We make servo drives and small motors on our own lines, with our own tool room. Our customers' pick-and-place heads and feeders need a compact AC servo motor with a 40 mm flange and an absolute encoder.

1. Output: 86 W at 5000 rpm; 0.181 N m continuous at stall, 0.36 N m peak.
2. Drive: our 230 V unit, set for eight poles, 25 V peak between lines per 1000 rpm, and 1.03 A peak continuous, 2.5 A briefly. It handles overload protection. No brake.
3. Position: 17 bits absolute per turn, over a serial link. Turns must still be counted on a 3.6 V battery.
4. Machine face: 40 mm square flange, 30 h7 pilot 2.5 mm high, two M4 screws on one diagonal of a 46 mm circle. A 24 mm bore is free ahead of the pilot.
5. Shaft: 8 h6, reaching 25 mm from the face, with a 3 × 3 DIN 6885 key. We add a 9 × 16 × 3 shaft seal for wet machines.
6. Shaft loads: 76 N sideways, 15 mm ahead of the face, and 39 N axially either way. Bearing life 15,000 hours at full speed.
7. Room: 70 mm behind the face. Motors stand side by side at 45 mm pitch. On one free side, housing and cable exits may reach 35 mm from the axis.
8. Mass: 0.4 kg at most, with leads.
9. Two flying leads, at least 200 mm long, with four-way and nine-way plugs at 4.14 mm pitch.
10. IP65, except the shaft opening and the plugs; air up to 40 °C.
11. 20,000 a year, at a works cost of 70 euros or less.

---

**What the ratings ask**

1. **Torque and speed.** 86 W at 5000 rpm (524 rad/s) is 0.164 N m, so the 0.181 N m at stall governs the winding. Eight poles at 5000 rpm give 333 Hz. The drive's figures give 1.5 × (25/√3)/104.7 × 1.03 = 0.213 N m, which leaves about 15 % for hot magnets and friction.

2. **Shaft loads.** The side load acts 15 mm ahead of the face. With bearing centres at 2.8 and 37.5 mm behind it, the front bearing carries 76 × 52.5/34.7 = 115 N and the rear one 39 N.

**Fitting a round motor between four corner screws**

3. **One diagonal for each job.** Screws on a 46 mm circle sit in the corners of a 40 mm square. The M4 mounting screws take one diagonal, where the body is notched for their heads. Two M3 × 35 tie screws take the other and clamp the frame from the rear. The shell's 35.4 mm bore leaves 2.3 mm of wall on the flats and 1.2 mm at the notches.

4. **Frame in short lengths.** A front bracket, a 23 mm shell, a rear bracket and an encoder cap make up the body. One deep cast cup would save a joint, but its bore needs draft: 1° over 23 mm is 0.4 mm a side, to be machined away from a thin wall. An extruded 6063-T6 shell has no draft and conducts heat well. The cost aim settles it: extrusion and A380 die castings need cutting only at fits, seats and holes, where a housing milled from bar is cut all over.

5. **Front bearing inside the flange.** Its seat starts 1.2 mm ahead of the mounting face, within the pilot. Moving it 6 mm back, with everything behind it, would still fit 70 mm, but would raise its load from 115 to 128 N. The potted end turns reach into a cored pocket round the bearing's hub.

**Copper, heat and the running gap**

6. **Twelve separate teeth.** A one-piece stator must be wound by a needle through 1.3 mm slot mouths, and the needle's path takes room from the copper. Instead each tooth is a stack of 39 sheets of 0.5 mm M400-50A, wound in the open with 118 turns of 0.224 mm wire. Tongues and grooves line up the closed ring.

7. **Shrunk and potted.** The ring is 35.45 mm outside, 0.05 larger than the bore. When both are 70 K warmer, aluminium outgrows steel by 11 × 10⁻⁶ × 35.4 × 70 = 0.027 mm. The bore's H6 can take another 0.016 and leave 0.007 mm of grip, so the ring's outside still needs a tolerance. Bare metal carries torque, heat and earth. At 11 Ω a phase, copper loss is 1.5 × 1.03² × 11 = 17.5 W cold. Epoxy carries heat from the end turns, and polyester (PEN) film closes round each coil side.

8. **Rotor.** Two rows of eight neodymium magnets sit on milled flats of a free-cutting steel core. Twelve slots and eight poles cog every 15°; the rows are offset by half of that, 7.5°. A 0.15 mm glass-fibre band brings the rotor to 18.9 mm, which leaves 0.3 mm to the 19.5 mm stator bore. Each 0.73 g magnet pulls outwards with only 0.00073 × 0.0082 × 524² = 1.6 N at full speed.

**Holding the shaft still for the encoder**

9. **Rear bearing fixed, front one floating.** A 699 bearing in front suits the 9 mm seal land; a 606 sits behind. The rear outer ring is bonded against a lip, so the encoder's gap hardly moves as the frame warms. A wave washer preloads both bearings with about 25 N. An outward pull of 39 N loads the bond with at most 39/(π × 17 × 4.6) = 0.16 MPa.

10. **Shaft.** C45, stepped down both ways from a 12 mm collar. Bending is greatest at the front bearing: 76 × 17.8 mm over 72 mm³ is 19 MPa. Trebled for notches, that is 57 MPa against a fatigue limit of about 250 MPa.

11. **Optical encoder.** A magnetic chip facing the shaft's end would be shorter and cheaper, but 17 bits means steps of 10 arc seconds, and the chip's own error and the motor's field would cover many of them. A 21 mm glass disc is read through a fixed slit 0.4 mm away. A hub collar meets the bracket after 0.2 mm, before glass can touch glass. A small ring magnet lets turns be counted on the battery with the lamp off.

**Getting two leads out of one side**

12. **Outlets.** The 45 mm pitch puts both on the free side. The power lead leaves straight towards the flange. The feedback lead sits behind that outlet and rises at 45° to clear it.

13. **Sealing and strain.** Each grommet's neck is squeezed from 0.8 to 0.6 mm between hole and jacket, and each gasket from 1.5 to 1.2 mm. A crimped ferrule behind the grommet takes a pull, and resin fills the outlet. The cap's 1 mm O-ring sits in a 0.75 mm gland. The shell's joints take liquid sealant.

14. **Cores and earth.** The phases run half round the rear bearing's hub to three posts on a ring-shaped connection board; this length lets them be soldered with the bracket off. The earth core ends on a tag on the rear bracket. Because the joints are sealed, a spring pin earths the shell and also clocks the two pieces. Six signal cores make a loop above the encoder board, so that the cap can be lifted before they are unplugged.

**Making**

- Brackets and cap: die-cast A380, drafted 1° outside, then turned or bored, drilled and tapped. Outlet seats carry 0.6 mm of stock for milling.
- Shell: sawn extrusion, bored, drilled, painted outside only.
- Laminations: progressive die, 9.36 million a year.
- Shaft, rotor core, balance rings, encoder hub: turned; the shaft's seats are ground.
- Insulators and outlets: moulded PBT-GF30 V0. Encoder support: moulded PPS-GF40.
- Gaskets and grommets: moulded NBR.
- Boards: FR4.
- Bought: bearings, magnets, glass parts, lamp, plugs, pins, O-ring, screws.

**Assembly and service**

1. Bond each stack, add liners and insulators, wind it, and solder the coil's ends to its pins.
2. Close twelve teeth into a ring and put it into the shell at 200 °C. Solder on the connection board and pot.
3. Fit grommets and ferrules to the leads and pot the outlets.
4. Build and balance the rotor; press on both bearings.
5. Solder the phases and close the rear bracket. Bring the rotor in from the front with its bracket, bonding the rear bearing, then fit the tie screws.
6. Add encoder support, shim, hub, disc and board. Centre the disc on the turning shaft while its glue is wet.
7. Plug in the feedback cores and close the cap.

The encoder can be reached under four screws. The potted stator is replaced whole, and the bonded rear bearing makes the rotor a factory repair.

**Check against the brief**

- Continuous torque and 86 W: 0.213 N m calculated cold; hot torque to be tested.
- Peak torque: 0.207 N m/A × 2.5 A = 0.52 N m before saturation; to be tested.
- Drive match: eight poles met; voltage constant to be tested.
- 17 bits and turn counting: to be tested. The photosensor's pins and output level must first be checked against its data sheet. The photosensor isn't in the model yet, nor are the turn sensor and the serial link's circuit; all three must be added to the encoder board before any test.
- Machine face, shaft and key: met; 40 mm square, pilot 30 h7 × 2.5, M4 holes on 46 mm, shaft 8 h6 × 25, key 3 × 3. The 20 mm seal boss clears the 24 mm bore. The seal fits its 3.3 mm deep seat, whose 16 mm bore still needs an H8 tolerance.
- Shaft loads: met on shaft stress; the bearing bond is to be tested hot. An outward pull of 39 N exceeds the 25 N preload and shifts the shaft by the rear bearing's play, so the encoder is to be tested under it too, once that play is worked out against the hub collar's 0.2 mm.
- Bearing life: estimated at 32,000 hours in front and 20,000 behind; to be tested. Ratings for a 699 differ between makers, and 15,000 hours (4500 million turns) at 115 N need 115 × 4500^(1/3) = 1.9 kN, which the order must name. Grease life at 87 °C is still to be worked out.
- Room: met by housing and outlets; 59.5 of 70 mm behind the face, 40.1 mm wide over the nameplate, 31 of 35 mm from the axis to the outlets' top. Both leads, as drawn, bend out past 35 mm. This stays open: the buyer must be asked whether the limit counts them; if so, the exits must be redrawn.
- Mass: met, 0.34 of 0.4 kg.
- Leads and plugs: met, over 240 mm each to the plug.
- IP65: to be tested. The seal's seat is left empty, so the shaft opening is unprotected as delivered.
- Heat at 40 °C: estimated at 87 °C on the frame and 105 °C in the winding; to be tested. There is no winding sensor, so protection rests on the drive. A frame this hot needs a burn warning on the nameplate.
- 20,000 a year: the processes suit it.
- Cost: not costed; parts and work must be priced against the 70 euros. Castings, extrusion, stamped teeth and catalogue bearings serve it.

design.py (build123d, millimetres) builds the pieces and their assembly, and ends with product, the parts list, where each made piece names the folder of its shop programs. Its other words: bodies: what moves as one, the first standing still; joins: how the copies of a body hold; joints: a tree, each at 0 in the pose drawn; cables: drawn only; order: each copy with the way it comes from, and how far; show: about six seconds of the product at work; in_place: wound, tied or threaded where it sits; yearly: how many are made in a year; spec: the ratings, loads, sizes and flows of such a product; drives: what moves each axis; tools: tool points with their payload; tolerances: datums, sizes and fits that matter, by piece. Part 1 of 2:

FILE: design.py
"""Compact AC servo motor: 40 mm flange, 86 W, 5000 rpm, eight poles, 17-bit absolute encoder.

Motor coordinates: z runs along the shaft from the mounting face to the rear, x points to the cable outlets.
A name that ends in _AT is a distance behind the mounting face, except TONGUE_AT, which is a radius.
"""
import math

from build123d import *


# Section of the frame
FRAME = 40
CORNER_R = 2
NOTCH = 12.2  # axis to the walls of a corner notch, which clears the head of an M4 screw
NOTCH_R = 4
NOTCH_EDGE_R = 1
BOLT_CIRCLE = 46
MOUNT_ANGLES = (135, 315)
TIE_ANGLES = (45, 225)
MOUNT_HOLE = 4.5  # ISO 273 medium, for M4
TIE_SCREW, TIE_SCREW_L, TIE_HOLE = 3, 35, 3.4
SMALL_SCREW, SMALL_HOLE = 2, 2.2
PITCH = {1.6: 0.35, 2: 0.4, 2.5: 0.45, 3: 0.5}
DRAFT, CORE_DRAFT = 1, 2.5
CAST_R = 0.8
SIDE_STOCK = 0.6  # milled off the seats of the outlets
LEAD_IN, BREAK = 0.3, 0.2  # chamfers on fits, and on other edges

# Front bracket
FLANGE_T = 5
FRONT_L = 7.5
PILOT_D, PILOT_H = 30, 2.5  # h7
BOSS_D, BOSS_H = 20, 4.5
SEAL_D = 16  # seat for an optional shaft seal 9 x 16 x 3
FRONT_SHOULDER_AT = -1.2
FRONT_HUB_D, FRONT_HUB_AT = 23.4, 5.3
FRONT_FLOOR_AT = 3.5
POCKET_D = 33.2  # room for the end turns
SPIGOT_H, SPIGOT_PLAY = 1.3, 0.03

# Shell
SHELL_L = 23
SHELL_BORE, FRONT_REGISTER, REGISTER_L = 35.4, 34.8, 1.5
SHELL_TIE_HOLE = 3.8
EARTH_PIN = (17.6, 11.4)  # it earths the shell and clocks the rear bracket
EARTH_PIN_D, EARTH_PIN_L, EARTH_PIN_WALL, EARTH_PIN_SLOT, EARTH_PIN_DEPTH = 1.5, 8, 0.3, 0.18, 4.4  # ISO 8752

# Rear bracket
REAR_AT = FRONT_L + SHELL_L
REAR_L, LUG_T = 10, 7
REAR_FLOOR = 7.5
REAR_HUB_D, REAR_HUB_FACE = 19.4, 4.9
REAR_SHOULDER, GLUE_PLAY = 10, 0.03
RELIEF_D, RELIEF_H, LIP_D = 14.6, 0.3, 9
RECESS_D, RECESS_FLOOR = 30.6, 11.5  # seat of the encoder
CAP_BORE, CAP_SPIGOT_H, CAP_PLAY = 34, 3.2, 0.08
O_RING_BORE, O_RING_CORD = 32, 1
GROOVE_D, GROOVE_W, GROOVE_FROM = 32.5, 1.4, 0.7
WINDOW_D, WINDOW_L, POWER_WINDOW_AT = 4.8, 6.5, 35.3  # the way for the cores
CAP_THREAD_L, CAP_DRILL_L = 3.8, 4.6
SIDE_THREAD_L, SIDE_DRILL_L = 3, 3.6  # blind, since they lie outside the gaskets
EARTH_R, EARTH_ANGLE, EARTH_SKEW, EARTH_SCREW_L = 12.9, 100, 105, 4

# Cap
CAP_AT = REAR_AT + REAR_L
CAP_L, CAP_D, CAP_FLANGE_T = 19, 38.4, 2
CAP_EDGE_R, CAP_BLEND_R = 1.5, 3
CAP_INSIDE_D, CAP_INSIDE_DRAFT, CAP_END_T, CAP_BORE_L = 33.5, 1.5, 1.8, 3.6
CAP_SCREW, CAP_SCREW_L, CAP_HOLE = 1.6, 5, 1.8
CAP_SCREW_X, CAP_SCREW_Y = 10.4, 18.25
ENCODER_WINDOW_AT = 54.2

# Stator
STACK_AT = FRONT_L + REGISTER_L
SHEETS, SHEET_T = 39, 0.5
STACK_L = SHEETS * SHEET_T  # pressed to this length, within 0.1, while its varnish cures; it ends 0.7 short of the rear spigot
STACK_END = STACK_AT + STACK_L
STACK_SHRINK = 0.05  # the shell is shrunk on, and still grips when it is 70 K warmer
STACK_D, STATOR_BORE = SHELL_BORE + STACK_SHRINK, 19.5
TEETH, TOOTH_W = 12, 2.4
HALF_SLOT = 180 / TEETH
TIP_BACK, YOKE = 10.75, 15.3  # along a tooth: the back of its tip, and its root
SLOT_MOUTH, SLOT_R = 1.3, 0.25
TONGUE_AT, TONGUE_R, TONGUE_H = 16.8, 0.5, 0.25
PEG_R, PEG_HOLE, PEG_D, PEG_H = 15.75, 0.8, 0.7, 1
LINER_T, LINER_BEND_R, LINER_LAP, SKIN = 0.1, 0.15, 1.3, 0.01
INSULATOR_T, INSULATOR_R = 0.8, 16.15
INNER_CHEEK = (9.8, 4.9, 2.5)  # from, width, height
OUTER_CHEEK = (5.2, 3.6)  # width, height
TURNS, WIRE_D = 118, 0.224  # for 25 V per 1000 rpm; 11 ohm a phase
COIL_FROM, COIL_TO, COIL_BUILD, COIL_TAPER, COIL_EDGE = TIP_BACK + LINER_T, YOKE - LINER_T, 2.65, 17, 0.12
COIL_PIN_R, COIL_PIN_D, COIL_PIN_L, COIL_PIN_FROM, WRAP_TURNS = 10.4, 0.4, 4, 1, 3
RING_BOARD_AT = STACK_END + OUTER_CHEEK[1]
RING_BOARD_D, RING_BOARD_BORE, RING_BOARD_T, COIL_PIN_HOLE = 31.4, 18.6, 1, 0.6
PHASE_R, PHASE_POST_D, PHASE_POST_L, PHASE_HOLE, PHASE_LANE = 12.8, 0.8, 3.5, 1, 1.4
PHASE_ANGLES = [2 * HALF_SLOT * k - HALF_SLOT / 2 for k in (5, 6, 7)]  # U, V, W, on the far side from the outlet
RESIN_D, RESIN_FROM, RESIN_TO = 32.6, 4.8, 34
RESIN_RELIEF = (11.9, 12.9, 6.1)  # round the front bearing's hub: two radii, and its floor
RESIN_NECK = (17.8, 30.8)  # behind the rotor: its bore, and where it begins

# Shaft
SHAFT_D, SHAFT_OUT, TIP_CHAMFER = 8, 25, 0.8  # h6
LAND_AT = -5
KEY_W, KEY_L, KEY_CHAMFER = 3, 16, 0.2  # DIN 6885 A
KEYWAY_W = KEY_W - 0.02  # P9
KEYWAY_DEPTH, KEYWAY_L, KEYWAY_ANGLE = 1.8, 17.5, 110
CENTRE_D = 1.6
COLLAR_D, CORE_SEAT_D, NECK_D = 12, 10, 8.4
CORE_PRESS, BEARING_PRESS = 0.025, 0.006  # the most interference; the bearings' seats come close to k5
STUB_D, STUB_PLAY, STUB_END_AT = 5, 0.02, 44
HUB_SCREW, HUB_SCREW_L, HUB_THREAD_L, HUB_DRILL_L = 2.5, 6, 5.5, 7

# Rotor and bearings
POLES, ROWS, ROW_OFFSET = 8, 2, 7.5
CORE_FLATS, CORE_L = 14.4, 20  # across the flats that carry the magnets
CORE_AT = STACK_AT - (CORE_L - STACK_L) / 2
ROW_L = CORE_L / ROWS
MAGNET_L = 9.8  # within 0.05; each magnet lies against the step between the rows, with room toward its balance ring
MAGNET_W, MAGNET_T, MAGNET_EDGE, BOND = 5.9, 2.1, 0.8, 0.02
BAND_T = 0.15
BALANCE_D, BALANCE_T = 18, 1.5
BALANCE_BORE = 9.99  # tighter than the core on the same seat, since warm brass grows more than the shaft
FRONT_BEARING = (9, 20, 6, 12.4)  # 699: bore, outside, width, outside of the inner ring
REAR_BEARING = (6, 17, 6, 9)  # 606
BALL_SHARE = 0.56  # a ball's diameter, as a share of the bearing's section
OUTER_RING_T, SEAL_BACK, SEAL_GAP, BALL_PLAY = 1.3, 0.3, 0.05, 0.02
WAVE_D, WAVE_BORE, WAVE_T, WAVE_H = 19.6, 16.4, 0.25, 1  # drawn as fitted; 1.9 high when free
FRONT_BEARING_AT = FRONT_SHOULDER_AT + WAVE_H
REAR_BEARING_AT = REAR_AT + REAR_SHOULDER - REAR_BEARING[2]

# Encoder
SHIM_D, SHIM_BORE, SHIM_T = 8, 5.06, 0.2
HUB_AT = REAR_AT + REAR_SHOULDER + SHIM_T
HUB_D, HUB_L = 8.2, 7.5
HUB_COLLAR_D, HUB_COLLAR = 11, (1.5, 2.4)
HUB_SPIGOT_D, HUB_SPIGOT_H = 6.4, 1.4
HUB_BORE_L, HUB_HOLE, HUB_HEAD_D, HUB_HEAD_SEAT = 3.7, 2.7, 4.8, 5.1
DISC_D, DISC_BORE, DISC_T = 21, 6.5, 0.7
COUNTER_D, COUNTER_T = 9, 0.8  # the magnet by which turns are counted on the battery
SUPPORT_AT = REAR_AT + RECESS_FLOOR
SUPPORT_D, SUPPORT_BORE, SUPPORT_T, SUPPORT_FLAT = RECESS_D - 0.06, 12, 1.8, 14.4
PAD_R, PAD_D, PAD_H, PAD_ANGLES = 12, 4.6, 2.4, (150, 330)  # under the support's own screws
DOWEL_R, DOWEL_ANGLE, DOWEL_HOLE, DOWEL_H, DOWEL_PLAY = 13, 30, 2, 1.6, 0.05  # a peg clocks the support in the bracket
PILLAR_R, PILLAR_D, PILLAR_SHORT, BOARD_PEG_HOLE, BOARD_PEG_SLOT = 13.3, 2.6, 0.1, 1.4, 1.8  # two pegs locate the board
POST_R, POST_D, POST_H, POST_HOLE, POST_ANGLES = 13.1, 4.1, 8.5, 2.2, (65, 180, 295)
TRACK_R, TRACK_ANGLE = 8.4, 240
TOWER_W, TOWER_R, TOWER_H, APERTURE = 5.3, 0.8, 5.4, 2.2
LAMP_D, LAMP_PLAY, LAMP_BASE, LAMP_TOP, LENS_D = 3.2, 0.1, 1, 4.6, 2
LEG, LEG_PITCH, LEG_R, LEG_LOW, LEG_OUT, LEG_HOLE = 0.4, 2, 13.2, 0.4, 0.6, 0.8
LEG_GROOVE_W, LEG_GROOVE_H, LEG_WINDOW = 3, 1, 1.2
SLIT_L, SLIT_W, SLIT_T, SLIT_KEY, SLIT_PLAY, SLIT_POCKET = 3.6, 3.2, 0.4, 0.6, 0.04, 0.3
BOARD_AT = SUPPORT_AT + POST_H
BOARD_D, BOARD_FLAT, BOARD_T, BOARD_SCREW_L = 31.8, 10.5, 1, 12
SOCKET = (5.35, 8, 2.9)  # Pico-Clasp, six ways; its latch is left out
SOCKET_ROOM, SOCKET_KEY_W, SOCKET_GRIP = (3, 6.6, 2), 0.3, 0.04
PLUG_HEAD = (2, 7, 2.8)
SOCKET_MOUTH = BOARD_FLAT - 0.7
SLACK_R, SLACK_AT, SLACK_BEND_R = 11, 56, 1.9  # a loop of the cores lets the cap come off before they are unplugged

# Cable outlets: x points forward from the screws, z away from the motor
OUTLET_W, OUTLET_R, OUTLET_WALL, OUTLET_FRONT_T = 16, 1.5, 1.2, 1.5
OUTLET_EDGE_R, OUTLET_INSIDE_R, ROOF_R = 0.7, 0.6, 2
OUTLET_SCREW_Y, OUTLET_SCREW_L, EAR_H, EAR_R, HEEL_R = 5.8, 6, 3.6, 2.2, 2
GASKET_T, GASKET_SEATED = 1.5, 1.2
BUSH_D, BUSH_L, BUSH_BORE = 5, 3.8, 3.2
POWER_GASKET_FRONT, SKIRT_GAP = 2.8, 0.3  # the power outlet seals on the rear bracket alone, and stands clear of the shell
POWER_OUTLET_AT, POWER_BACK, POWER_FRONT, POWER_H, POWER_SLOPE = 33.8, -5.2, 12.3, 11, 7
POWER_LEAD_H = 5.5
ENCODER_OUTLET_AT, ENCODER_BACK, ENCODER_FRONT, ENCODER_H, ENCODER_SLOPE = 53.8, -3.7, 11, 8, 1.8
NOSE_X, NOSE_Z, NOSE_D, NOSE_L, NOSE_ANGLE = 6.4, 7, 11, 5, 45

# Leads
LEAD_D, POWER_CORE_D, SIGNAL_CORE_D = 6.4, 1.2, 0.6
LEAD_HOLE, GROMMET_LIP_D, GROMMET_LIP_T, RUBBER_R = 7.6, 8.8, 0.8, 0.5
GROMMET_D, GROMMET_BORE = 7.7, 6.1  # squeezed by a quarter between hole and jacket
INNER_LIP_D, INNER_LIP_T = 8.4, 0.6
LIP_Z = -OUTLET_FRONT_T - INNER_LIP_T
CLAMP_FLANGE_D, CLAMP_T, CLAMP_L, CLAMP_FLATS, CLAMP_CORNERS = 8.2, 0.4, 2, 6.4, 6.9  # as crimped
POWER_JACKET_IN, FEEDBACK_JACKET_IN, POWER_BUNDLE_D, SIGNAL_BUNDLE_D = 7.5, 4.8, 3.2, 2.6
SLEEVE_T, SLEEVE_L, SLEEVE_CONE, SLEEVE_TAIL, SLEEVE_TAIL_BORE = 0.4, 14, 2, 8, 3.4
WAY_PITCH, PLUG_RIM, PLUG_BODY_L, PLUG_L, SILO = 4.14, 0.7, 14, 24, 3.8
SILO_R, SILO_KEY = 0.4, 1.8
WAY_D, CONTACT_D, CONTACT_Z, CONTACT_L, PIN_D, PIN_L = 2.8, 1.9, 3, 11, 1.2, 8
LATCH_W, LATCH_T, LATCH_GAP, LATCH_FROM, LATCH_TO = 5, 1, 1.6, 4, 21
LATCH_ROOT, LATCH_BARB, LATCH_THUMB = (11, 12.5), (1.5, 0.8), (3, 0.6)  # the root from and to; the others long and high

# Nameplate
PLATE_W, PLATE_L, PLATE_T, PLATE_R, PLATE_X, PLATE_AT = 20, 27, 0.1, 0.5, -3, 19.7

# Small bought parts
PAN_HEADS = {1.6: (3.2, 1.3), 2: (4, 1.6), 3: (5.6, 2.4)}  # ISO 7045: diameter and height
SOCKET_HEAD_D, HEX_KEY = 4.5, 2  # ISO 4762, M2.5
TAG_D, TAG_W, TAG_T, TAG_EYE, TAG_EYE_X = 4.2, 2.2, 0.3, 1, 7.9
LOCK_D, LOCK_T, LOCK_TEETH, LOCK_CUT = 4.5, 0.3, 9, (1.2, 0.2)  # DIN 6798 A, M2

ON_BASE = (Align.CENTER, Align.CENTER, Align.MIN)
FROM_END = (Align.MIN, Align.CENTER, Align.MIN)


def polar(radius, angle):
    return radius * math.cos(math.radians(angle)), radius * math.sin(math.radians(angle))


def tan(angle):
    return math.tan(math.radians(angle))


MOUNT_HOLES = [polar(BOLT_CIRCLE / 2, a) for a in MOUNT_ANGLES]
TIE_HOLES = [polar(BOLT_CIRCLE / 2, a) for a in TIE_ANGLES]
CAP_HOLES = [(i * CAP_SCREW_X, j * CAP_SCREW_Y) for i, j in ((1, 1), (-1, 1), (-1, -1), (1, -1))]
POSTS = [polar(POST_R, a) for a in POST_ANGLES]
EARTH_HOLE = polar(EARTH_R, EARTH_ANGLE)
OUTLET_HOLES = [(0, OUTLET_SCREW_Y), (0, -OUTLET_SCREW_Y)]
PADS = [polar(PAD_R, a) for a in PAD_ANGLES]
DOWEL = polar(DOWEL_R, DOWEL_ANGLE)
PILLARS = [(0, -PILLAR_R), (0, PILLAR_R)]
COIL_PINS = [polar(COIL_PIN_R, way * HALF_SLOT / 2) for way in (-1, 1)]
PHASE_POSTS = [polar(PHASE_R, a) for a in PHASE_ANGLES]
FLIP = Rot(180, 0, 0)


def outline(corners, plane=Plane.XY):
    """A closed outline through corners (u, v) or (u, v, radius)."""
    with BuildSketch(plane) as sketch:
        Polygon(*[c[:2] for c in corners], align=None)
        for u, v, radius in (c for c in corners if len(c) > 2):
            fillet(sketch.vertices().sort_by_distance((u, v, 0))[0], radius)
    return sketch.sketch


def both_sides(side):
    """The corners of an outline, from those on one side of the x axis."""
    return side + [(x, -y, *r) for x, y, *r in reversed(side)]


def half_section(corners):
    """The section of a round piece, from corners (radius, z)."""
    return outline(corners, Plane.XZ)


def drafted(sketch, length, angle=DRAFT):
    """A sketch drawn out along its normal; its sides lean in by the angle as they leave it."""
    face = sketch.faces()[0]
    start = Plane(origin=face.center(), z_dir=face.normal_at() * math.copysign(1, length))
    with BuildPart() as prism:
        extrude(sketch, amount=length)
        draft([f for f in prism.faces() if abs(f.normal_at().dot(start.z_dir)) < 0.5], start, angle)
    return prism.part


def frame_corners(notched, stock=0):
    """The square of the frame, notched at the corners named by their angles."""
    corners = []
    for angle in (45, 135, 225, 315):
        i, j = (math.copysign(1, v) for v in polar(1, angle))
        x, y = i * FRAME / 2 + stock * (i > 0), j * FRAME / 2
        notch = [(x, j * NOTCH, NOTCH_EDGE_R), (i * NOTCH, j * NOTCH, NOTCH_R), (i * NOTCH, y, NOTCH_EDGE_R)]
        corners += notch[:: int(i * j)] if angle in notched else [(x, y, CORNER_R)]
    return corners


def frame_section(notched, z=0, stock=0):
    return outline(frame_corners(notched, stock), Plane.XY.offset(z))


def side_plane(z):
    """The seat of an outlet: x points forward, z away from the motor."""
    return Plane(origin=(FRAME / 2, 0, z), x_dir=(0, 0, -1), z_dir=(1, 0, 0))


def seat_holes(outlet_at, window_at):
    """The window for the cores, and two blind tapped holes for an outlet."""
    with BuildPart() as holes:
        for places, d, depth in (([(outlet_at - window_at, 0)], WINDOW_D, WINDOW_L), (OUTLET_HOLES, SMALL_SCREW, SIDE_THREAD_L),
                                 (OUTLET_HOLES, SMALL_SCREW - PITCH[SMALL_SCREW], SIDE_DRILL_L)):
            with BuildSketch(side_plane(outlet_at)):
                with Locations(places):
                    Circle(d / 2)
            extrude(amount=-depth)
    return holes.part


def coil_pocket(mouth, floor, hub_d, hub_face):
    """The cored ring round a bearing's hub, which takes the end turns."""
    way = math.copysign(1, mouth - floor)
    outer = POCKET_D / 2 - abs(mouth - floor) * tan(CORE_DRAFT)
    inner = hub_d / 2 + abs(hub_face - floor) * tan(CORE_DRAFT)
    return [(0, hub_face), (hub_d / 2, hub_face), (inner, floor, CAST_R), (outer, floor, CAST_R),
            (POCKET_D / 2 + tan(CORE_DRAFT), mouth + way), (0, mouth + way)]


def spigot(diameter, foot, end):
    """A register that stands on a face, with its lead-in."""
    short = end - math.copysign(LEAD_IN, end - foot)
    return [(0, foot), (diameter / 2, foot), (diameter / 2, short), (diameter / 2 - LEAD_IN, end), (0, end)]


# Frame

def front_body():
    """Flange and neck, drafted both ways from the flange's back."""
    with BuildPart() as body:
        add(drafted(frame_section((), FLANGE_T), -FLANGE_T))
        add(drafted(frame_section(MOUNT_ANGLES, FLANGE_T), FRONT_L - FLANGE_T))
    return body.part


def make_front_bracket():
    seat = FRONT_BEARING[1] / 2
    bore = [(0, -BOSS_H), (SEAL_D / 2 + LEAD_IN, -BOSS_H), (SEAL_D / 2, LEAD_IN - BOSS_H), (SEAL_D / 2, FRONT_SHOULDER_AT),
            (seat, FRONT_SHOULDER_AT), (seat, FRONT_HUB_AT - LEAD_IN), (seat + LEAD_IN, FRONT_HUB_AT), (0, FRONT_HUB_AT)]
    with BuildPart() as bracket:
        add(front_body())
        revolve(half_section(spigot(PILOT_D, 0, -PILOT_H)))
        revolve(half_section(spigot(BOSS_D, -PILOT_H, -BOSS_H)))
        revolve(half_section(spigot(FRONT_REGISTER - SPIGOT_PLAY, FRONT_L, FRONT_L + SPIGOT_H)))
        revolve(half_section(coil_pocket(FRONT_L + SPIGOT_H, FRONT_FLOOR_AT, FRONT_HUB_D, FRONT_HUB_AT)), mode=Mode.SUBTRACT)
        revolve(half_section(bore), mode=Mode.SUBTRACT)
        for holes, d in ((MOUNT_HOLES, MOUNT_HOLE), (TIE_HOLES, TIE_SCREW)):
            with Locations([Location((x, y, 0), (180, 0, 0)) for x, y in holes]):
                CounterSinkHole(d / 2, d / 2 + BREAK, counter_sink_angle=90)
    return bracket.part


def make_shell():
    front, rear = FRONT_REGISTER / 2, SHELL_BORE / 2
    bore = [(0, 0), (front + BREAK, 0), (front, BREAK), (front, REGISTER_L), (rear, REGISTER_L),
            (rear, SHELL_L - LEAD_IN), (rear + LEAD_IN, SHELL_L), (0, SHELL_L)]
    with BuildPart() as shell:
        extrude(frame_section(MOUNT_ANGLES), amount=SHELL_L)
        revolve(half_section(bore), mode=Mode.SUBTRACT)
        with Locations(TIE_HOLES):
            Hole(SHELL_TIE_HOLE / 2)
        with Locations((*EARTH_PIN, SHELL_L)):
            Hole(EARTH_PIN_D / 2, EARTH_PIN_DEPTH)
    return shell.part


def rear_body():
    """The block of the rear bracket, drafted both ways from the seats of the tie screws, with stock on the outlet's side."""
    with BuildPart() as body:
        add(drafted(frame_section(MOUNT_ANGLES, LUG_T, SIDE_STOCK), -LUG_T))
        add(drafted(frame_section(MOUNT_ANGLES + TIE_ANGLES, LUG_T, SIDE_STOCK), REAR_L - LUG_T))
    return body.part


def make_rear_bracket():
    seat, end = (REAR_BEARING[1] + GLUE_PLAY) / 2, REAR_L + CAP_SPIGOT_H
    bore = [(0, REAR_HUB_FACE), (seat + LEAD_IN, REAR_HUB_FACE), (seat, REAR_HUB_FACE + LEAD_IN), (seat, REAR_SHOULDER),
            (RELIEF_D / 2, REAR_SHOULDER), (RELIEF_D / 2, REAR_SHOULDER + RELIEF_H), (LIP_D / 2, REAR_SHOULDER + RELIEF_H),
            (LIP_D / 2, RECESS_FLOOR), (RECESS_D / 2, RECESS_FLOOR), (RECESS_D / 2, end - BREAK), (RECESS_D / 2 + BREAK, end), (0, end)]
    with BuildPart() as bracket:
        add(rear_body())
        split(bisect_by=side_plane(0), keep=Keep.BOTTOM)
        revolve(half_section(spigot(SHELL_BORE - SPIGOT_PLAY, 0, -SPIGOT_H)))
        revolve(half_section(spigot(CAP_BORE - CAP_PLAY, REAR_L, end)))
        with BuildSketch(Plane.XY.offset(REAR_L + GROOVE_FROM)):
            Circle(CAP_BORE / 2)
            Circle(GROOVE_D / 2, mode=Mode.SUBTRACT)
        extrude(amount=GROOVE_W, mode=Mode.SUBTRACT)
        revolve(half_section(coil_pocket(-SPIGOT_H, REAR_FLOOR, REAR_HUB_D, REAR_HUB_FACE)), mode=Mode.SUBTRACT)
        revolve(half_section(bore), mode=Mode.SUBTRACT)
        with Locations(TIE_HOLES):
            Hole(TIE_HOLE / 2)
        with Locations(EARTH_PIN):
            Cylinder(EARTH_PIN_D / 2, EARTH_PIN_DEPTH, align=ON_BASE, mode=Mode.SUBTRACT)
        with Locations(*POSTS, *PADS, EARTH_HOLE):
            Hole(SMALL_SCREW / 2)
        with Locations(DOWEL):
            Hole(DOWEL_HOLE / 2)
        with Locations([(x, y, REAR_L) for x, y in CAP_HOLES]):
            Hole(CAP_SCREW / 2, CAP_THREAD_L)
            Hole((CAP_SCREW - PITCH[CAP_SCREW]) / 2, CAP_DRILL_L)
        add(seat_holes(POWER_OUTLET_AT - REAR_AT, POWER_WINDOW_AT - REAR_AT), mode=Mode.SUBTRACT)
    return bracket.part


def cap_casting():
    """The cup with its pad and flange, drafted from the rim, with stock on the pad."""
    with BuildSketch() as cup:
        Circle(CAP_D / 2)
        Rectangle(FRAME / 2 + SIDE_STOCK, 2 * NOTCH, align=(Align.MIN, Align.CENTER))
        corners = cup.vertices().filter_by(lambda v: v.X > 0).group_by(Axis.X)
        fillet(corners[0], CAP_BLEND_R)
        fillet(cup.vertices().group_by(Axis.X)[-1], CAP_EDGE_R + SIDE_STOCK)
    with BuildPart() as cap:
        add(drafted(cup.sketch, CAP_L))
        fillet(cap.faces().sort_by(Axis.Z)[-1].edges(), CAP_EDGE_R)
        add(drafted(frame_section(MOUNT_ANGLES + TIE_ANGLES, 0, SIDE_STOCK), CAP_FLANGE_T))
        revolve(half_section(cap_room()), mode=Mode.SUBTRACT)
    return cap.part


def cap_room():
    depth = CAP_L - CAP_END_T
    return [(0, 0), (CAP_INSIDE_D / 2, 0), (CAP_INSIDE_D / 2 - depth * tan(CAP_INSIDE_DRAFT), depth, CAST_R), (0, depth)]


def make_cap():
    mouth = [(0, 0), (CAP_BORE / 2 + LEAD_IN, 0), (CAP_BORE / 2, 2 * LEAD_IN), (CAP_BORE / 2, CAP_BORE_L),
             (CAP_BORE / 2 - 1, CAP_BORE_L + 1), (0, CAP_BORE_L + 1)]
    with BuildPart() as cap:
        add(cap_casting())
        split(bisect_by=side_plane(0), keep=Keep.BOTTOM)
        revolve(half_section(mouth), mode=Mode.SUBTRACT)
        with Locations([(x, y, CAP_FLANGE_T) for x, y in CAP_HOLES]):
            Hole(CAP_HOLE / 2, CAP_FLANGE_T)
        add(seat_holes(ENCODER_OUTLET_AT - CAP_AT, ENCODER_WINDOW_AT - CAP_AT), mode=Mode.SUBTRACT)
    return cap.part


def make_nameplate():
    with BuildPart() as plate:
        with BuildSketch():
            RectangleRounded(PLATE_W, PLATE_L, PLATE_R)
        extrude(amount=PLATE_T)
    return plate.part


# Stator: twelve teeth are wound one by one in the open, closed into a ring, shrunk into the shell and potted

def flank(along, inset=0):
    """The point so far along a tooth that lies inset from the middle of the slot beside it."""
    return along, along * tan(HALF_SLOT) - inset / polar(1, HALF_SLOT)[0]


def tooth_plan():
    """A tooth with its share of the yoke. A tongue and a groove line it up with its neighbours."""
    side = [flank(STATOR_BORE / 2 - 1, SLOT_MOUTH / 2), (*flank(TIP_BACK, SLOT_MOUTH / 2), SLOT_R), (TIP_BACK, TOOTH_W / 2, SLOT_R),
            (YOKE, TOOTH_W / 2, SLOT_R), flank(YOKE), flank(STACK_D)]
    with BuildSketch() as plan:
        add(outline(both_sides(side)[::-1]))
        Circle(STACK_D / 2, mode=Mode.INTERSECT)
        Circle(STATOR_BORE / 2, mode=Mode.SUBTRACT)
        for angle, mode in ((HALF_SLOT, Mode.ADD), (-HALF_SLOT, Mode.SUBTRACT)):
            with PolarLocations(TONGUE_AT, 1, angle), Locations((0, TONGUE_H - TONGUE_R)):
                Circle(TONGUE_R, mode=mode)
    return plan.sketch


def make_lamination():
    with BuildPart() as sheet:
        extrude(tooth_plan(), amount=SHEET_T)
        with Locations((PEG_R, 0)):
            Hole(PEG_HOLE / 2)
    return sheet.part


def liner_line(inset):
    """The course of a liner round one side of a coil: its short flap, tooth tip, tooth, yoke, and its long flap over the short one."""
    radius, tip, tooth = LINER_BEND_R + LINER_T - inset, TIP_BACK + inset, TOOTH_W / 2 + inset
    return [flank(TIP_BACK + LINER_LAP, LINER_T + SKIN + inset), (*flank(tip, LINER_T + SKIN + inset), radius), (tip, tooth, radius),
            (YOKE - inset, tooth, radius), (*flank(YOKE - inset, inset), radius), flank(TIP_BACK + LINER_T, inset)]


def make_slot_liner():
    """Its flaps are folded shut after winding, so that the coil lies in a closed sleeve. It laps the insulators at both ends."""
    with BuildPart() as liner:
        extrude(outline(liner_line(0) + liner_line(LINER_T)[::-1]), amount=STACK_L + 2 * INSULATOR_T, dir=(0, 0, 1))
    return liner.part


def make_end_insulator():
    """A saddle on the tooth's end, between the liners; above these, the coil's two cheeks."""
    (inner, inner_w, inner_h), (outer_w, outer_h) = INNER_CHEEK, OUTER_CHEEK
    with BuildPart() as insulator:
        with BuildSketch():
            for start, end, width in ((inner, TIP_BACK, inner_w), (TIP_BACK, YOKE, TOOTH_W), (YOKE, INSULATOR_R, outer_w)):
                with Locations((start, 0)):
                    Rectangle(end - start, width, align=FROM_END[:2])
            Circle(INSULATOR_R, mode=Mode.INTERSECT)
        extrude(amount=INSULATOR_T)
        for start, end, width, height in ((inner, COIL_FROM, inner_w, inner_h), (COIL_TO, INSULATOR_R, outer_w, outer_h)):
            with BuildSketch(Plane.XY.offset(INSULATOR_T)):
                with Locations((start, 0)):
                    Rectangle(end - start, width, align=FROM_END[:2])
                Circle(INSULATOR_R, mode=Mode.INTERSECT)
            extrude(amount=height - INSULATOR_T)
        with Locations((PEG_R, 0)):
            Cone(PEG_D / 2 - PEG_H * tan(CORE_DRAFT), PEG_D / 2, PEG_H, align=(Align.CENTER, Align.CENTER, Align.MAX))
    return insulator.part


def make_terminal_insulator():
    """The insulator at a tooth's rear end. The coil's two pins are moulded into its inner cheek."""
    with BuildPart() as insulator:
        add(make_end_insulator())
        with Locations([(x, y, COIL_PIN_FROM) for x, y in COIL_PINS]):
            add(make_pin(COIL_PIN_D, COIL_PIN_L), mode=Mode.SUBTRACT)
    return insulator.part


def coil_turns():
    window = TOOTH_W + 2 * LINER_T, STACK_L + 2 * INSULATOR_T
    middle = Plane.YZ.offset(COIL_TO).shift_origin((COIL_TO, 0, STACK_L / 2))
    with BuildSketch(middle) as turns:
        RectangleRounded(window[0] + 2 * COIL_BUILD, window[1] + 2 * COIL_BUILD, COIL_BUILD)
    with BuildPart() as coil:
        add(drafted(turns.sketch, COIL_FROM - COIL_TO, COIL_TAPER))
        with BuildSketch(middle):
            Rectangle(*window)
        extrude(amount=COIL_FROM - COIL_TO, mode=Mode.SUBTRACT)
        chamfer(coil.faces().sort_by(Axis.X)[0].edges() + coil.faces().sort_by(Axis.X)[-1].edges(), COIL_EDGE)
    return coil.part


def make_coil():
    """The turns on one tooth. The winder wraps its two ends round the pins."""
    with BuildPart() as coil:
        add(coil_turns())
        with Locations([(x, y, STACK_L + INNER_CHEEK[2]) for x, y in COIL_PINS]):
            Cylinder(COIL_PIN_D / 2 + WIRE_D, WRAP_TURNS * WIRE_D, align=ON_BASE)
            with Locations((0, 0, WIRE_D)):
                Cylinder(WIRE_D / 2, COIL_TO - COIL_FROM, rotation=(0, 90, 0), align=ON_BASE)
            Cylinder(COIL_PIN_D / 2 + SKIN, WRAP_TURNS * WIRE_D, align=ON_BASE, mode=Mode.SUBTRACT)
    return coil.part


def make_pin(d, length):
    with BuildPart() as pin:
        Cylinder(d / 2, length, align=ON_BASE)
    return pin.part


def make_connection_board():
    with BuildPart() as board:
        with BuildSketch():
            Circle(RING_BOARD_D / 2)
            Circle(RING_BOARD_BORE / 2, mode=Mode.SUBTRACT)
            with PolarLocations(COIL_PIN_R, 2 * TEETH, HALF_SLOT / 2):
                Circle(COIL_PIN_HOLE / 2, mode=Mode.SUBTRACT)
            with Locations(PHASE_POSTS):
                Circle(PHASE_HOLE / 2, mode=Mode.SUBTRACT)
        extrude(amount=RING_BOARD_T)
    return board.part


TOOTH_PLACES = [Rot(0, 0, 2 * k * HALF_SLOT) for k in range(TEETH)]
LINER_PLACES = [Pos(0, 0, STACK_AT - INSULATOR_T), Pos(0, 0, STACK_END + INSULATOR_T) * FLIP]
INSULATOR_PLACES = [Pos(0, 0, STACK_AT) * FLIP, Pos(0, 0, STACK_END)]
COIL_PIN_PLACES = [Pos(x, y, STACK_END + COIL_PIN_FROM) for x, y in COIL_PINS]


def make_stator_resin():
    """Cast under vacuum round a mandrel. It fills the slots' mouths and buries end turns, pins and board; only the three posts stand out."""
    (hub, clear, floor), (neck, neck_at), bore, rim = RESIN_RELIEF, RESIN_NECK, STATOR_BORE / 2, RESIN_D / 2
    sleeve = extrude(outline([flank(TIP_BACK), *liner_line(0)[2:4], flank(YOKE)]), amount=STACK_L + 2 * INSULATOR_T, dir=(0, 0, 1))
    insulator, pin = make_end_insulator(), make_pin(COIL_PIN_D + 2 * SKIN, COIL_PIN_L)
    tooth = [Pos(0, 0, STACK_AT) * extrude(tooth_plan(), amount=STACK_L), Pos(0, 0, STACK_AT) * make_coil(), *[place * sleeve for place in LINER_PLACES],
             *[place * insulator for place in INSULATOR_PLACES], *[place * pin for place in COIL_PIN_PLACES]]
    with BuildPart() as resin:
        revolve(half_section([(bore, floor), (hub, floor), (clear, RESIN_FROM), (rim - (STACK_AT - RESIN_FROM) * tan(DRAFT), RESIN_FROM), (rim, STACK_AT),
                              (rim, STACK_END), (rim - (RESIN_TO - STACK_END) * tan(DRAFT), RESIN_TO), (neck / 2, RESIN_TO), (neck / 2, neck_at), (bore, neck_at)]))
        with Locations((0, 0, RING_BOARD_AT)):
            add(ring(RING_BOARD_D, RING_BOARD_BORE, RING_BOARD_T), mode=Mode.SUBTRACT)
            with Locations(PHASE_POSTS):
                add(make_pin(PHASE_POST_D, PHASE_POST_L), mode=Mode.SUBTRACT)
        add([place * piece for place in TOOTH_PLACES for piece in tooth], mode=Mode.SUBTRACT)
    return resin.solids().sort_by(SortBy.VOLUME)[-1]


# Rotor

def shaft_steps():
    """Diameter, start, end and lead-in of each step, from the tip to the stub."""
    collar, stub = FRONT_BEARING_AT + FRONT_BEARING[2], REAR_AT + REAR_SHOULDER - LEAD_IN
    seat, neck = CORE_AT - BALANCE_T, CORE_AT + CORE_L + BALANCE_T + LEAD_IN
    front = [(SHAFT_D, -SHAFT_OUT, LAND_AT, TIP_CHAMFER), (FRONT_BEARING[0] + BEARING_PRESS, LAND_AT, collar, LEAD_IN), (COLLAR_D, collar, seat, BREAK)]
    rear = [(CORE_SEAT_D + CORE_PRESS, seat, neck, LEAD_IN), (NECK_D, neck, REAR_BEARING_AT, BREAK),
            (REAR_BEARING[0] + BEARING_PRESS, REAR_BEARING_AT, stub, LEAD_IN), (STUB_D - STUB_PLAY, stub, STUB_END_AT, LEAD_IN)]
    return front, rear


def make_shaft():
    front, rear = shaft_steps()
    corners = [(0, CENTRE_D / 2 / tan(30) - SHAFT_OUT), (CENTRE_D / 2, -SHAFT_OUT)]
    for d, start, end, lead in front:
        corners += [(d / 2 - lead, start), (d / 2, start + lead), (d / 2, end)]
    for d, start, end, lead in rear:
        corners += [(d / 2, start), (d / 2, end - lead), (d / 2 - lead, end)]
    with BuildPart() as shaft:
        revolve(half_section([*corners, (0, STUB_END_AT)]))
        with Locations((0, 0, STUB_END_AT)):
            Hole(HUB_SCREW / 2, HUB_THREAD_L)
            Hole((HUB_SCREW - PITCH[HUB_SCREW]) / 2, HUB_DRILL_L)
        with BuildSketch(Plane.YZ.offset(SHAFT_D / 2 - KEYWAY_DEPTH)):
            with Locations((0, -SHAFT_OUT)):
                SlotOverall(2 * KEYWAY_L, KEYWAY_W, rotation=90)
        extrude(amount=KEYWAY_DEPTH, mode=Mode.SUBTRACT)
    return shaft.part


def make_key():
    with BuildPart() as key:
        with BuildSketch():
            SlotOverall(KEY_L, KEY_W)
        extrude(amount=KEY_W)
        chamfer(key.faces().sort_by(Axis.Z)[0].edges() + key.faces().sort_by(Axis.Z)[-1].edges(), KEY_CHAMFER)
    return key.part


def make_rotor_core():
    """A flat for each magnet sets the pole pitch, and the offset between the two rows."""
    with BuildPart() as core:
        for row in range(ROWS):
            with BuildSketch(Plane.XY.offset(row * ROW_L)):
                RegularPolygon(CORE_FLATS / 2, POLES, major_radius=False, rotation=180 / POLES + row * ROW_OFFSET)
            extrude(amount=ROW_L)
        Hole(CORE_SEAT_D / 2)
        chamfer(core.edges().filter_by(GeomType.CIRCLE), LEAD_IN)
    return core.part


def make_balance_ring():
    """Closes each end of the magnets, and is drilled to balance the rotor."""
    with BuildPart() as balance:
        Cylinder(BALANCE_D / 2, BALANCE_T, align=ON_BASE)
        Hole(BALANCE_BORE / 2)
        chamfer(balance.edges().filter_by(GeomType.CIRCLE).group_by(Axis.Z)[0], LEAD_IN)
    return balance.part


def make_magnet():
    """A crowned block, thin at its edges, for a sine-shaped field. Its foot fills its flat, so that its neighbours keep it from sliding."""
    seat, edge, half = CORE_FLATS / 2 + BOND, CORE_FLATS / 2 + MAGNET_EDGE, MAGNET_W / 2
    with BuildPart() as magnet:
        with BuildSketch():
            with BuildLine():
                Polyline((edge, half), (seat, half), (seat, -half), (edge, -half))
                ThreePointArc((edge, -half), (CORE_FLATS / 2 + MAGNET_T, 0), (edge, half))
            make_face()
        extrude(amount=MAGNET_L, dir=(0, 0, 1))
    return magnet.part


def ring(outside, bore, length):
    with BuildPart() as piece:
        with BuildSketch():
            Circle(outside / 2)
            Circle(bore / 2, mode=Mode.SUBTRACT)
        extrude(amount=length)
    return piece.part


def make_rotor_band():
    return ring(CORE_FLATS + 2 * (MAGNET_T + BAND_T), CORE_FLATS + 2 * MAGNET_T, CORE_L)


def ball_track(bearing, play=0):
    bore, outside, width, _ = bearing
    with BuildPart() as track:
        with Locations((0, 0, width / 2)):
            Torus((bore + outside) / 4, BALL_SHARE * (outside - bore) / 4 + play)
    return track.part


def make_inner_ring(bearing):
    bore, _, width, shoulder = bearing
    with BuildPart() as race:
        add(ring(shoulder, bore, width))
        add(ball_track(bearing, BALL_PLAY), mode=Mode.SUBTRACT)
    return race.part


def make_outer_ring(bearing):
    """The outer ring with balls and seals, which lie back from its faces."""
    _, outside, width, shoulder = bearing
    inner, rim, outer = shoulder / 2 + SEAL_GAP, outside / 2 - OUTER_RING_T, outside / 2
    face = [(inner, SEAL_BACK), (rim, SEAL_BACK), (rim, 0), (outer - BREAK, 0), (outer, BREAK)]
    with BuildPart() as race:
        revolve(half_section(face + [(r, width - z) for r, z in reversed(face)]))
        add(ball_track(bearing))
    return race.part


def make_wave_washer():
    wave = (WAVE_H - WAVE_T) / 2
    rims = [Edge.make_spline([(*polar(d / 2, a), wave + polar(wave, 3 * a)[0]) for a in range(0, 360, 10)], periodic=True) for d in (WAVE_BORE, WAVE_D)]
    with BuildPart() as washer:
        extrude(Face.make_surface_from_curves(*rims), amount=WAVE_T, dir=(0, 0, 1))
    return washer.part


# Encoder

def make_shim():
    return ring(SHIM_D, SHIM_BORE, SHIM_T)


def make_encoder_hub():
    """Its collar meets the rear bracket before the disc can meet the slit."""
    end = HUB_L + HUB_SPIGOT_H
    with BuildPart() as hub:
        revolve(half_section([
            (STUB_D / 2 + BREAK, 0), (HUB_D / 2 - BREAK, 0), (HUB_D / 2, BREAK), (HUB_D / 2, HUB_COLLAR[0]), (HUB_COLLAR_D / 2, HUB_COLLAR[0]),
            (HUB_COLLAR_D / 2, HUB_COLLAR[1]), (HUB_D / 2, HUB_COLLAR[1]), (HUB_D / 2, HUB_L), (HUB_SPIGOT_D / 2, HUB_L),
            (HUB_SPIGOT_D / 2, end - BREAK), (HUB_SPIGOT_D / 2 - BREAK, end), (HUB_HEAD_D / 2, end), (HUB_HEAD_D / 2, HUB_HEAD_SEAT),
            (HUB_HOLE / 2, HUB_HEAD_SEAT), (HUB_HOLE / 2, HUB_BORE_L), (STUB_D / 2, HUB_BORE_L), (STUB_D / 2, BREAK)]))
    return hub.part


def make_code_disc():
    return ring(DISC_D, DISC_BORE, DISC_T)


def make_counter_magnet():
    return ring(COUNTER_D, DISC_BORE, COUNTER_T)


def support_holes():
    """The holes in posts and pads, and the lamp's pocket with the way for its legs."""
    with BuildPart() as holes:
        with Locations(POSTS):
            Cone(POST_HOLE / 2 + POST_H * tan(DRAFT / 2), POST_HOLE / 2, POST_H, align=ON_BASE)
        with Locations(PADS):
            Cylinder(POST_HOLE / 2, PAD_H, align=ON_BASE)
        with PolarLocations(TRACK_R, 1, TRACK_ANGLE):
            Cone((LAMP_D + 2 * LAMP_PLAY) / 2, (LAMP_D + LAMP_PLAY) / 2, LAMP_TOP, align=ON_BASE)
            Cylinder(APERTURE / 2, TOWER_H, align=ON_BASE)
            Box(LEG_R - TRACK_R, LEG_GROOVE_W, LEG_GROOVE_H, align=FROM_END)
            with Locations((LEG_R - TRACK_R, 0)):
                Box(LEG_WINDOW, LEG_GROOVE_W, SUPPORT_T, align=ON_BASE)
    return holes.part


def slit_plan(play=0):
    """One cut corner lets the reticle into its pocket one way only."""
    x, y = (SLIT_L + play) / 2, (SLIT_W + play) / 2
    return outline([(-x, -y), (x, -y), (x, y - SLIT_KEY), (x - SLIT_KEY, y), (-x, y)])


def make_encoder_support():
    """Its rim centres it and a peg clocks it. Three posts carry the board and two pegs locate it; a tower holds the lamp under the reticle's pocket."""
    track = Rot(0, 0, TRACK_ANGLE) * Pos(TRACK_R, 0)
    with BuildSketch() as tower:
        with Locations(track):
            RectangleRounded(TOWER_W, TOWER_W, TOWER_R)
    with BuildPart() as support:
        with BuildSketch():
            Circle(SUPPORT_D / 2)
            split(bisect_by=Plane.YZ.offset(SUPPORT_FLAT), keep=Keep.BOTTOM)  # for the gate
            Circle(SUPPORT_BORE / 2, mode=Mode.SUBTRACT)
            add(tower.sketch)
        extrude(amount=SUPPORT_T)
        add(drafted(Pos(0, 0, SUPPORT_T) * tower.sketch, TOWER_H + SLIT_POCKET - SUPPORT_T, DRAFT / 2))
        extrude(track * Pos(0, 0, TOWER_H) * slit_plan(SLIT_PLAY), amount=SLIT_POCKET, mode=Mode.SUBTRACT)
        for places, d, top in ((POSTS, POST_D, POST_H), (PADS, PAD_D, PAD_H), (PILLARS, PILLAR_D, POST_H - PILLAR_SHORT)):
            with Locations([(x, y, SUPPORT_T) for x, y in places]):
                Cone(d / 2, d / 2 - (top - SUPPORT_T) * tan(DRAFT / 2), top - SUPPORT_T, align=ON_BASE)
        with Locations([(x, y, POST_H - PILLAR_SHORT) for x, y in PILLARS]):
            add(revolve(half_section(spigot(BOARD_PEG_HOLE - DOWEL_PLAY, 0, BOARD_T + LEAD_IN)), mode=Mode.PRIVATE))
        with Locations(DOWEL):
            add(revolve(half_section(spigot(DOWEL_HOLE - DOWEL_PLAY, 0, -DOWEL_H)), mode=Mode.PRIVATE))
        add(support_holes(), mode=Mode.SUBTRACT)
    return support.part


def make_encoder_lamp():
    """Its legs are formed to run under the support and up to the board."""
    run, top = LEG_R - TRACK_R, POST_H + BOARD_T + LEG_OUT
    with BuildPart() as lamp:
        with Locations((0, 0, LAMP_BASE)):
            Cylinder(LAMP_D / 2, LAMP_TOP - LAMP_BASE, align=ON_BASE)
        with Locations((0, 0, LAMP_TOP - LENS_D / 4)):
            Sphere(LENS_D / 2)
        with Locations([(0, way * LEG_PITCH / 2, LEG_LOW) for way in (-1, 1)]):
            Box(LEG, LEG, LAMP_BASE - LEG_LOW, align=ON_BASE)
            Box(run, LEG, LEG, align=FROM_END)
            with Locations((run, 0)):
                Box(LEG, LEG, top - LEG_LOW, align=ON_BASE)
    return lamp.part


def make_fixed_slit():
    with BuildPart() as slit:
        extrude(slit_plan(), amount=SLIT_T)
    return slit.part


def make_encoder_board():
    with BuildPart() as board:
        with BuildSketch():
            Circle(BOARD_D / 2)
            split(bisect_by=Plane.YZ.offset(BOARD_FLAT), keep=Keep.BOTTOM)
            with Locations(POSTS):
                Circle(SMALL_HOLE / 2, mode=Mode.SUBTRACT)
            with Locations(PILLARS[0]):
                Circle(BOARD_PEG_HOLE / 2, mode=Mode.SUBTRACT)
            with Locations(PILLARS[1]):
                SlotOverall(BOARD_PEG_SLOT, BOARD_PEG_HOLE, rotation=90, mode=Mode.SUBTRACT)
            with PolarLocations(LEG_R, 1, TRACK_ANGLE), GridLocations(0, LEG_PITCH, 1, 2):
                Circle(LEG_HOLE / 2, mode=Mode.SUBTRACT)
        extrude(amount=BOARD_T)
    return board.part


def socket_room(grip=0):
    """The room for the plug's nose, with a key on each side, from the socket's mouth inward."""
    depth, width, height = SOCKET_ROOM
    with BuildPart() as room:
        with Locations((-depth, 0, (SOCKET[2] - height) / 2)):
            Box(depth, width + grip, height, align=FROM_END)
            Box(depth, width + 2 * SOCKET_KEY_W, height / 4, align=FROM_END)
    return room.part


def make_board_socket():
    with BuildPart() as socket:
        with Locations((-SOCKET[0], 0)):
            Box(*SOCKET, align=FROM_END)
        add(socket_room(), mode=Mode.SUBTRACT)
    return socket.part


def make_board_plug():
    with BuildPart() as plug:
        add(socket_room(SOCKET_GRIP))
        with Locations((0, 0, SOCKET[2] - PLUG_HEAD[2])):
            Box(*PLUG_HEAD, align=FROM_END)
    return plug.part


def make_o_ring():
    with BuildPart() as seal:
        Torus((O_RING_BORE + O_RING_CORD) / 2, O_RING_CORD / 2)
    return seal.part


# Outlets and leads

POWER_MOUTH = Plane(origin=(POWER_FRONT - (POWER_LEAD_H - GASKET_SEATED) * tan(DRAFT), 0, POWER_LEAD_H), x_dir=(0, 1, 0), z_dir=(1, 0, 0))
ENCODER_MOUTH = Plane(origin=(NOSE_X, 0, NOSE_Z), x_dir=(0, 1, 0), z_dir=(polar(1, NOSE_ANGLE)[0], 0, polar(1, NOSE_ANGLE)[1]))


def outlet_plan(back, front):
    return outline(both_sides([(back, -OUTLET_W / 2, OUTLET_R), (front, -OUTLET_W / 2, OUTLET_R)]), Plane.XY.offset(GASKET_SEATED))


def slots_from_the_sides(x, end_y, radius, z):
    """Two round-ended strips that come in from the sides of an outlet."""
    with BuildSketch(Plane.XY.offset(z)) as slots:
        with Locations((x, 0)), GridLocations(0, 2 * end_y + OUTLET_W / 2, 1, 2):
            SlotCenterToCenter(OUTLET_W / 2, 2 * radius, rotation=90)
    return slots.sketch.faces()


def outlet_room_plan(back, front):
    """A channel between the screws, which opens into a chamber for the lead's clamp."""
    channel, chamber, clear = OUTLET_SCREW_Y - EAR_R - OUTLET_WALL, OUTLET_W / 2 - OUTLET_WALL, EAR_R + OUTLET_WALL
    side = [(back + OUTLET_WALL, -channel, OUTLET_INSIDE_R), (clear, -channel, clear - BREAK), (clear, -chamber, OUTLET_INSIDE_R),
            (front - OUTLET_FRONT_T, -chamber, OUTLET_INSIDE_R)]
    return outline(both_sides(side), Plane.XY.offset(GASKET_SEATED))

def with_ears(hood, room, back):
    """Hollows a hood, and gives it its screw seats and two heels. These limit the gasket's squeeze, and keep its front from tilting up."""
    inner, outer = OUTLET_SCREW_Y - HEEL_R, OUTLET_W / 2
    with BuildPart() as outlet:
        add(hood)
        add([drafted(notch, POWER_H, -DRAFT) for notch in slots_from_the_sides(0, OUTLET_SCREW_Y, EAR_R, EAR_H)], mode=Mode.SUBTRACT)
        add(room, mode=Mode.SUBTRACT)
        with BuildSketch() as heels:
            add(outline([(back, inner), (HEEL_R, inner, HEEL_R), (HEEL_R, outer), (back, outer, OUTLET_R)]))
            mirror(heels.sketch_local, Plane.XZ)
        extrude(amount=GASKET_SEATED, dir=(0, 0, 1))
        with Locations(OUTLET_HOLES):
            Hole(SMALL_HOLE / 2)
    return outlet.part


def with_lead_hole(shell, mouth):
    with BuildPart() as outlet:
        add(shell)
        with BuildSketch(mouth):
            Circle(LEAD_HOLE / 2)
        extrude(amount=OUTLET_FRONT_T + 0.1, both=True, mode=Mode.SUBTRACT)
    return outlet.part


def rounded_hood(back, front, roof):
    """The plan of an outlet drawn up to its roof, with the roof's rim rounded."""
    with BuildPart() as hood:
        add(drafted(outlet_plan(back, front), POWER_H))
        extrude(roof, amount=OUTLET_W, both=True, mode=Mode.INTERSECT)
        rims = [e for f in hood.faces() if f.normal_at().Z > 0.3 for e in f.edges()]
        fillet([e for e in rims if rims.count(e) == 1], OUTLET_EDGE_R)
    return hood.part


def power_roof(inset):
    """The power outlet seen from the side, with its slanted back."""
    back, top, slope = POWER_BACK - 1, POWER_H - inset, POWER_SLOPE + 1 + inset * (math.sqrt(2) - 1)
    return outline([(back, 0), (POWER_FRONT, 0), (POWER_FRONT, top), (back + slope, top, ROOF_R - inset), (back, top - slope)], Plane.XZ)


def power_room():
    with BuildPart() as room:
        add(drafted(outlet_room_plan(POWER_BACK, POWER_FRONT), POWER_H))
        extrude(power_roof(OUTLET_WALL), amount=OUTLET_W, both=True, mode=Mode.INTERSECT)
    return room.part


def make_power_outlet():
    """In front of its heels, a skirt reaches down almost to the shell."""
    outer, inner = OUTLET_W / 2, OUTLET_W / 2 - OUTLET_WALL
    skirt = [(POWER_FRONT, -outer, OUTLET_R), (HEEL_R, -outer), (HEEL_R, -inner), (POWER_FRONT - OUTLET_FRONT_T, -inner, OUTLET_INSIDE_R)]
    with BuildPart() as outlet:
        add(with_ears(rounded_hood(POWER_BACK, POWER_FRONT, power_roof(0)), power_room(), POWER_BACK))
        extrude(outline(both_sides(skirt), Plane.XY.offset(SKIRT_GAP)), amount=GASKET_SEATED - SKIRT_GAP, dir=(0, 0, 1))
    return with_lead_hole(outlet.part, POWER_MOUTH)


def encoder_roof(inset):
    """The encoder outlet seen from the side, with its slanted back and front."""
    back, top, slope = ENCODER_BACK - 1, ENCODER_H - inset, ENCODER_SLOPE + 1 + inset * (math.sqrt(2) - 1)
    toe = NOSE_X + NOSE_Z * tan(NOSE_ANGLE) - (OUTLET_FRONT_T / polar(1, NOSE_ANGLE)[0] if inset else 0)
    return outline([(back, 0), (toe, 0), (toe - top * tan(NOSE_ANGLE), top, 1), (back + slope, top, ROOF_R - inset), (back, top - slope)], Plane.XZ)


def nose(diameter, start):
    """The round nose that rises from the slanted front."""
    with BuildPart() as boss:
        with BuildSketch(ENCODER_MOUTH.offset(-start)):
            Circle(diameter / 2)
        extrude(amount=start - NOSE_L)
        split(bisect_by=Plane.XY.offset(EAR_H), keep=Keep.TOP)
    return boss.part


def encoder_room():
    with BuildPart() as room:
        extrude(encoder_roof(OUTLET_WALL), amount=OUTLET_W, both=True)
        add(nose(NOSE_D - 2 * OUTLET_WALL, OUTLET_FRONT_T))
        add(drafted(outlet_room_plan(ENCODER_BACK, ENCODER_FRONT), POWER_H), mode=Mode.INTERSECT)
    return room.part


def encoder_outlet_moulding():
    with BuildPart() as hood:
        add(rounded_hood(ENCODER_BACK, ENCODER_FRONT, encoder_roof(0)))
        add(nose(NOSE_D, 0))
    return with_ears(hood.part, encoder_room(), ENCODER_BACK)


def make_encoder_outlet():
    return with_lead_hole(encoder_outlet_moulding(), ENCODER_MOUTH)


def gasket(side, window_x):
    """A flat seal that passes between the outlet's heels, with a bush that lines the window and keeps the cores off the metal."""
    with BuildPart() as seal:
        extrude(outline(both_sides(side)), amount=GASKET_T)
        with Locations((window_x, 0, -BUSH_L)):
            Cone(BUSH_D / 2 - BUSH_L * tan(DRAFT / 2), BUSH_D / 2, BUSH_L, align=ON_BASE)
            Cone(BUSH_BORE / 2, BUSH_BORE / 2 + (BUSH_L + GASKET_T) * tan(DRAFT / 2), BUSH_L + GASKET_T, align=ON_BASE, mode=Mode.SUBTRACT)
    return seal.part


def make_power_gasket():
    """It lies between the two screws, wholly on the rear bracket's milled seat, under the outlet's rim and its potted face."""
    stem = EAR_R - OUTLET_SCREW_Y
    return gasket([(POWER_BACK, stem, RUBBER_R), (POWER_GASKET_FRONT, stem, RUBBER_R)], POWER_OUTLET_AT - POWER_WINDOW_AT)


def make_encoder_gasket():
    stem, side = EAR_R - OUTLET_SCREW_Y, -OUTLET_W / 2
    return gasket([(ENCODER_BACK, stem, RUBBER_R), (EAR_R, stem, EAR_R), (EAR_R, side, RUBBER_R), (ENCODER_FRONT, side, OUTLET_R)], ENCODER_OUTLET_AT - ENCODER_WINDOW_AT)


def make_grommet():
    """Its neck seals between jacket and outlet, and a lip on each side of the wall keeps it there."""
    with BuildPart() as grommet:
        revolve(half_section([
            (GROMMET_BORE / 2, LIP_Z), (INNER_LIP_D / 2, LIP_Z, INNER_LIP_T / 2), (INNER_LIP_D / 2, -OUTLET_FRONT_T), (GROMMET_D / 2, -OUTLET_FRONT_T), (GROMMET_D / 2, 0),
            (GROMMET_LIP_D / 2, 0), (GROMMET_LIP_D / 2, GROMMET_LIP_T, RUBBER_R), (GROMMET_BORE / 2, GROMMET_LIP_T)]))
    return grommet.part


def clamp_outside():
    with BuildPart() as body:
        with BuildSketch():
            RegularPolygon(CLAMP_FLATS / 2, 6, major_radius=False)
            Circle(CLAMP_CORNERS / 2, mode=Mode.INTERSECT)
        extrude(amount=-CLAMP_L)
        with BuildSketch():
            Circle(CLAMP_FLANGE_D / 2)
        extrude(amount=-CLAMP_T)
    return body.part


def make_cord_clamp():
    """A flanged ferrule, crimped to a hexagon on the jacket. Its flange takes a pull to the outlet's wall; the potting takes a push or a twist."""
    with BuildPart() as clamp:
        add(clamp_outside())
        with BuildSketch():
            RegularPolygon(CLAMP_FLATS / 2 - CLAMP_T, 6, major_radius=False)
            Circle(CLAMP_CORNERS / 2 - CLAMP_T, mode=Mode.INTERSECT)
        extrude(amount=-CLAMP_L, mode=Mode.SUBTRACT)
    return clamp.part


def potting(room, mouth, jacket_in, cores):
    """Resin fills an outlet flush with its rim, round grommet, clamp, jacket and cores."""
    with BuildPart() as resin:
        add(room)
        for d, depth in ((INNER_LIP_D, -LIP_Z), (LEAD_D, jacket_in)):
            with BuildSketch(mouth):
                Circle(d / 2)
            extrude(amount=-depth, mode=Mode.SUBTRACT)
        add([mouth.location * Pos(0, 0, LIP_Z) * clamp_outside(), cores], mode=Mode.SUBTRACT)
    return resin.solids().sort_by(SortBy.VOLUME)[-1]


def make_power_potting():
    corner = (POWER_OUTLET_AT - POWER_WINDOW_AT, 0, POWER_LEAD_H)
    with BuildPart() as cores:
        with BuildLine():
            FilletPolyline(POWER_MOUTH.origin, corner, (corner[0], 0, 0), radius=POWER_LEAD_H - GASKET_T)
        with BuildSketch(POWER_MOUTH):
            Circle(POWER_BUNDLE_D / 2)
        sweep()
    return potting(power_room(), POWER_MOUTH, POWER_JACKET_IN, cores.part)


def make_encoder_potting():
    with BuildPart() as cores:
        with BuildSketch(ENCODER_MOUTH):
            Circle(SIGNAL_BUNDLE_D / 2)
        extrude(amount=-2 * NOSE_Z)
    return potting(encoder_room(), ENCODER_MOUTH, FEEDBACK_JACKET_IN, cores.part)


def make_sleeve():
    """Shrunk over the end of the jacket and down onto the cores."""
    bore = [(LEAD_D / 2, 0), (LEAD_D / 2, SLEEVE_L), (SLEEVE_TAIL_BORE / 2, SLEEVE_L + SLEEVE_CONE), (SLEEVE_TAIL_BORE / 2, SLEEVE_L + SLEEVE_CONE + SLEEVE_TAIL)]
    with BuildPart() as sleeve:
        revolve(half_section(bore + [(r + SLEEVE_T, z) for r, z in reversed(bore)]))
    return sleeve.part


def plug_width(rows):
    return rows * WAY_PITCH + 2 * PLUG_RIM
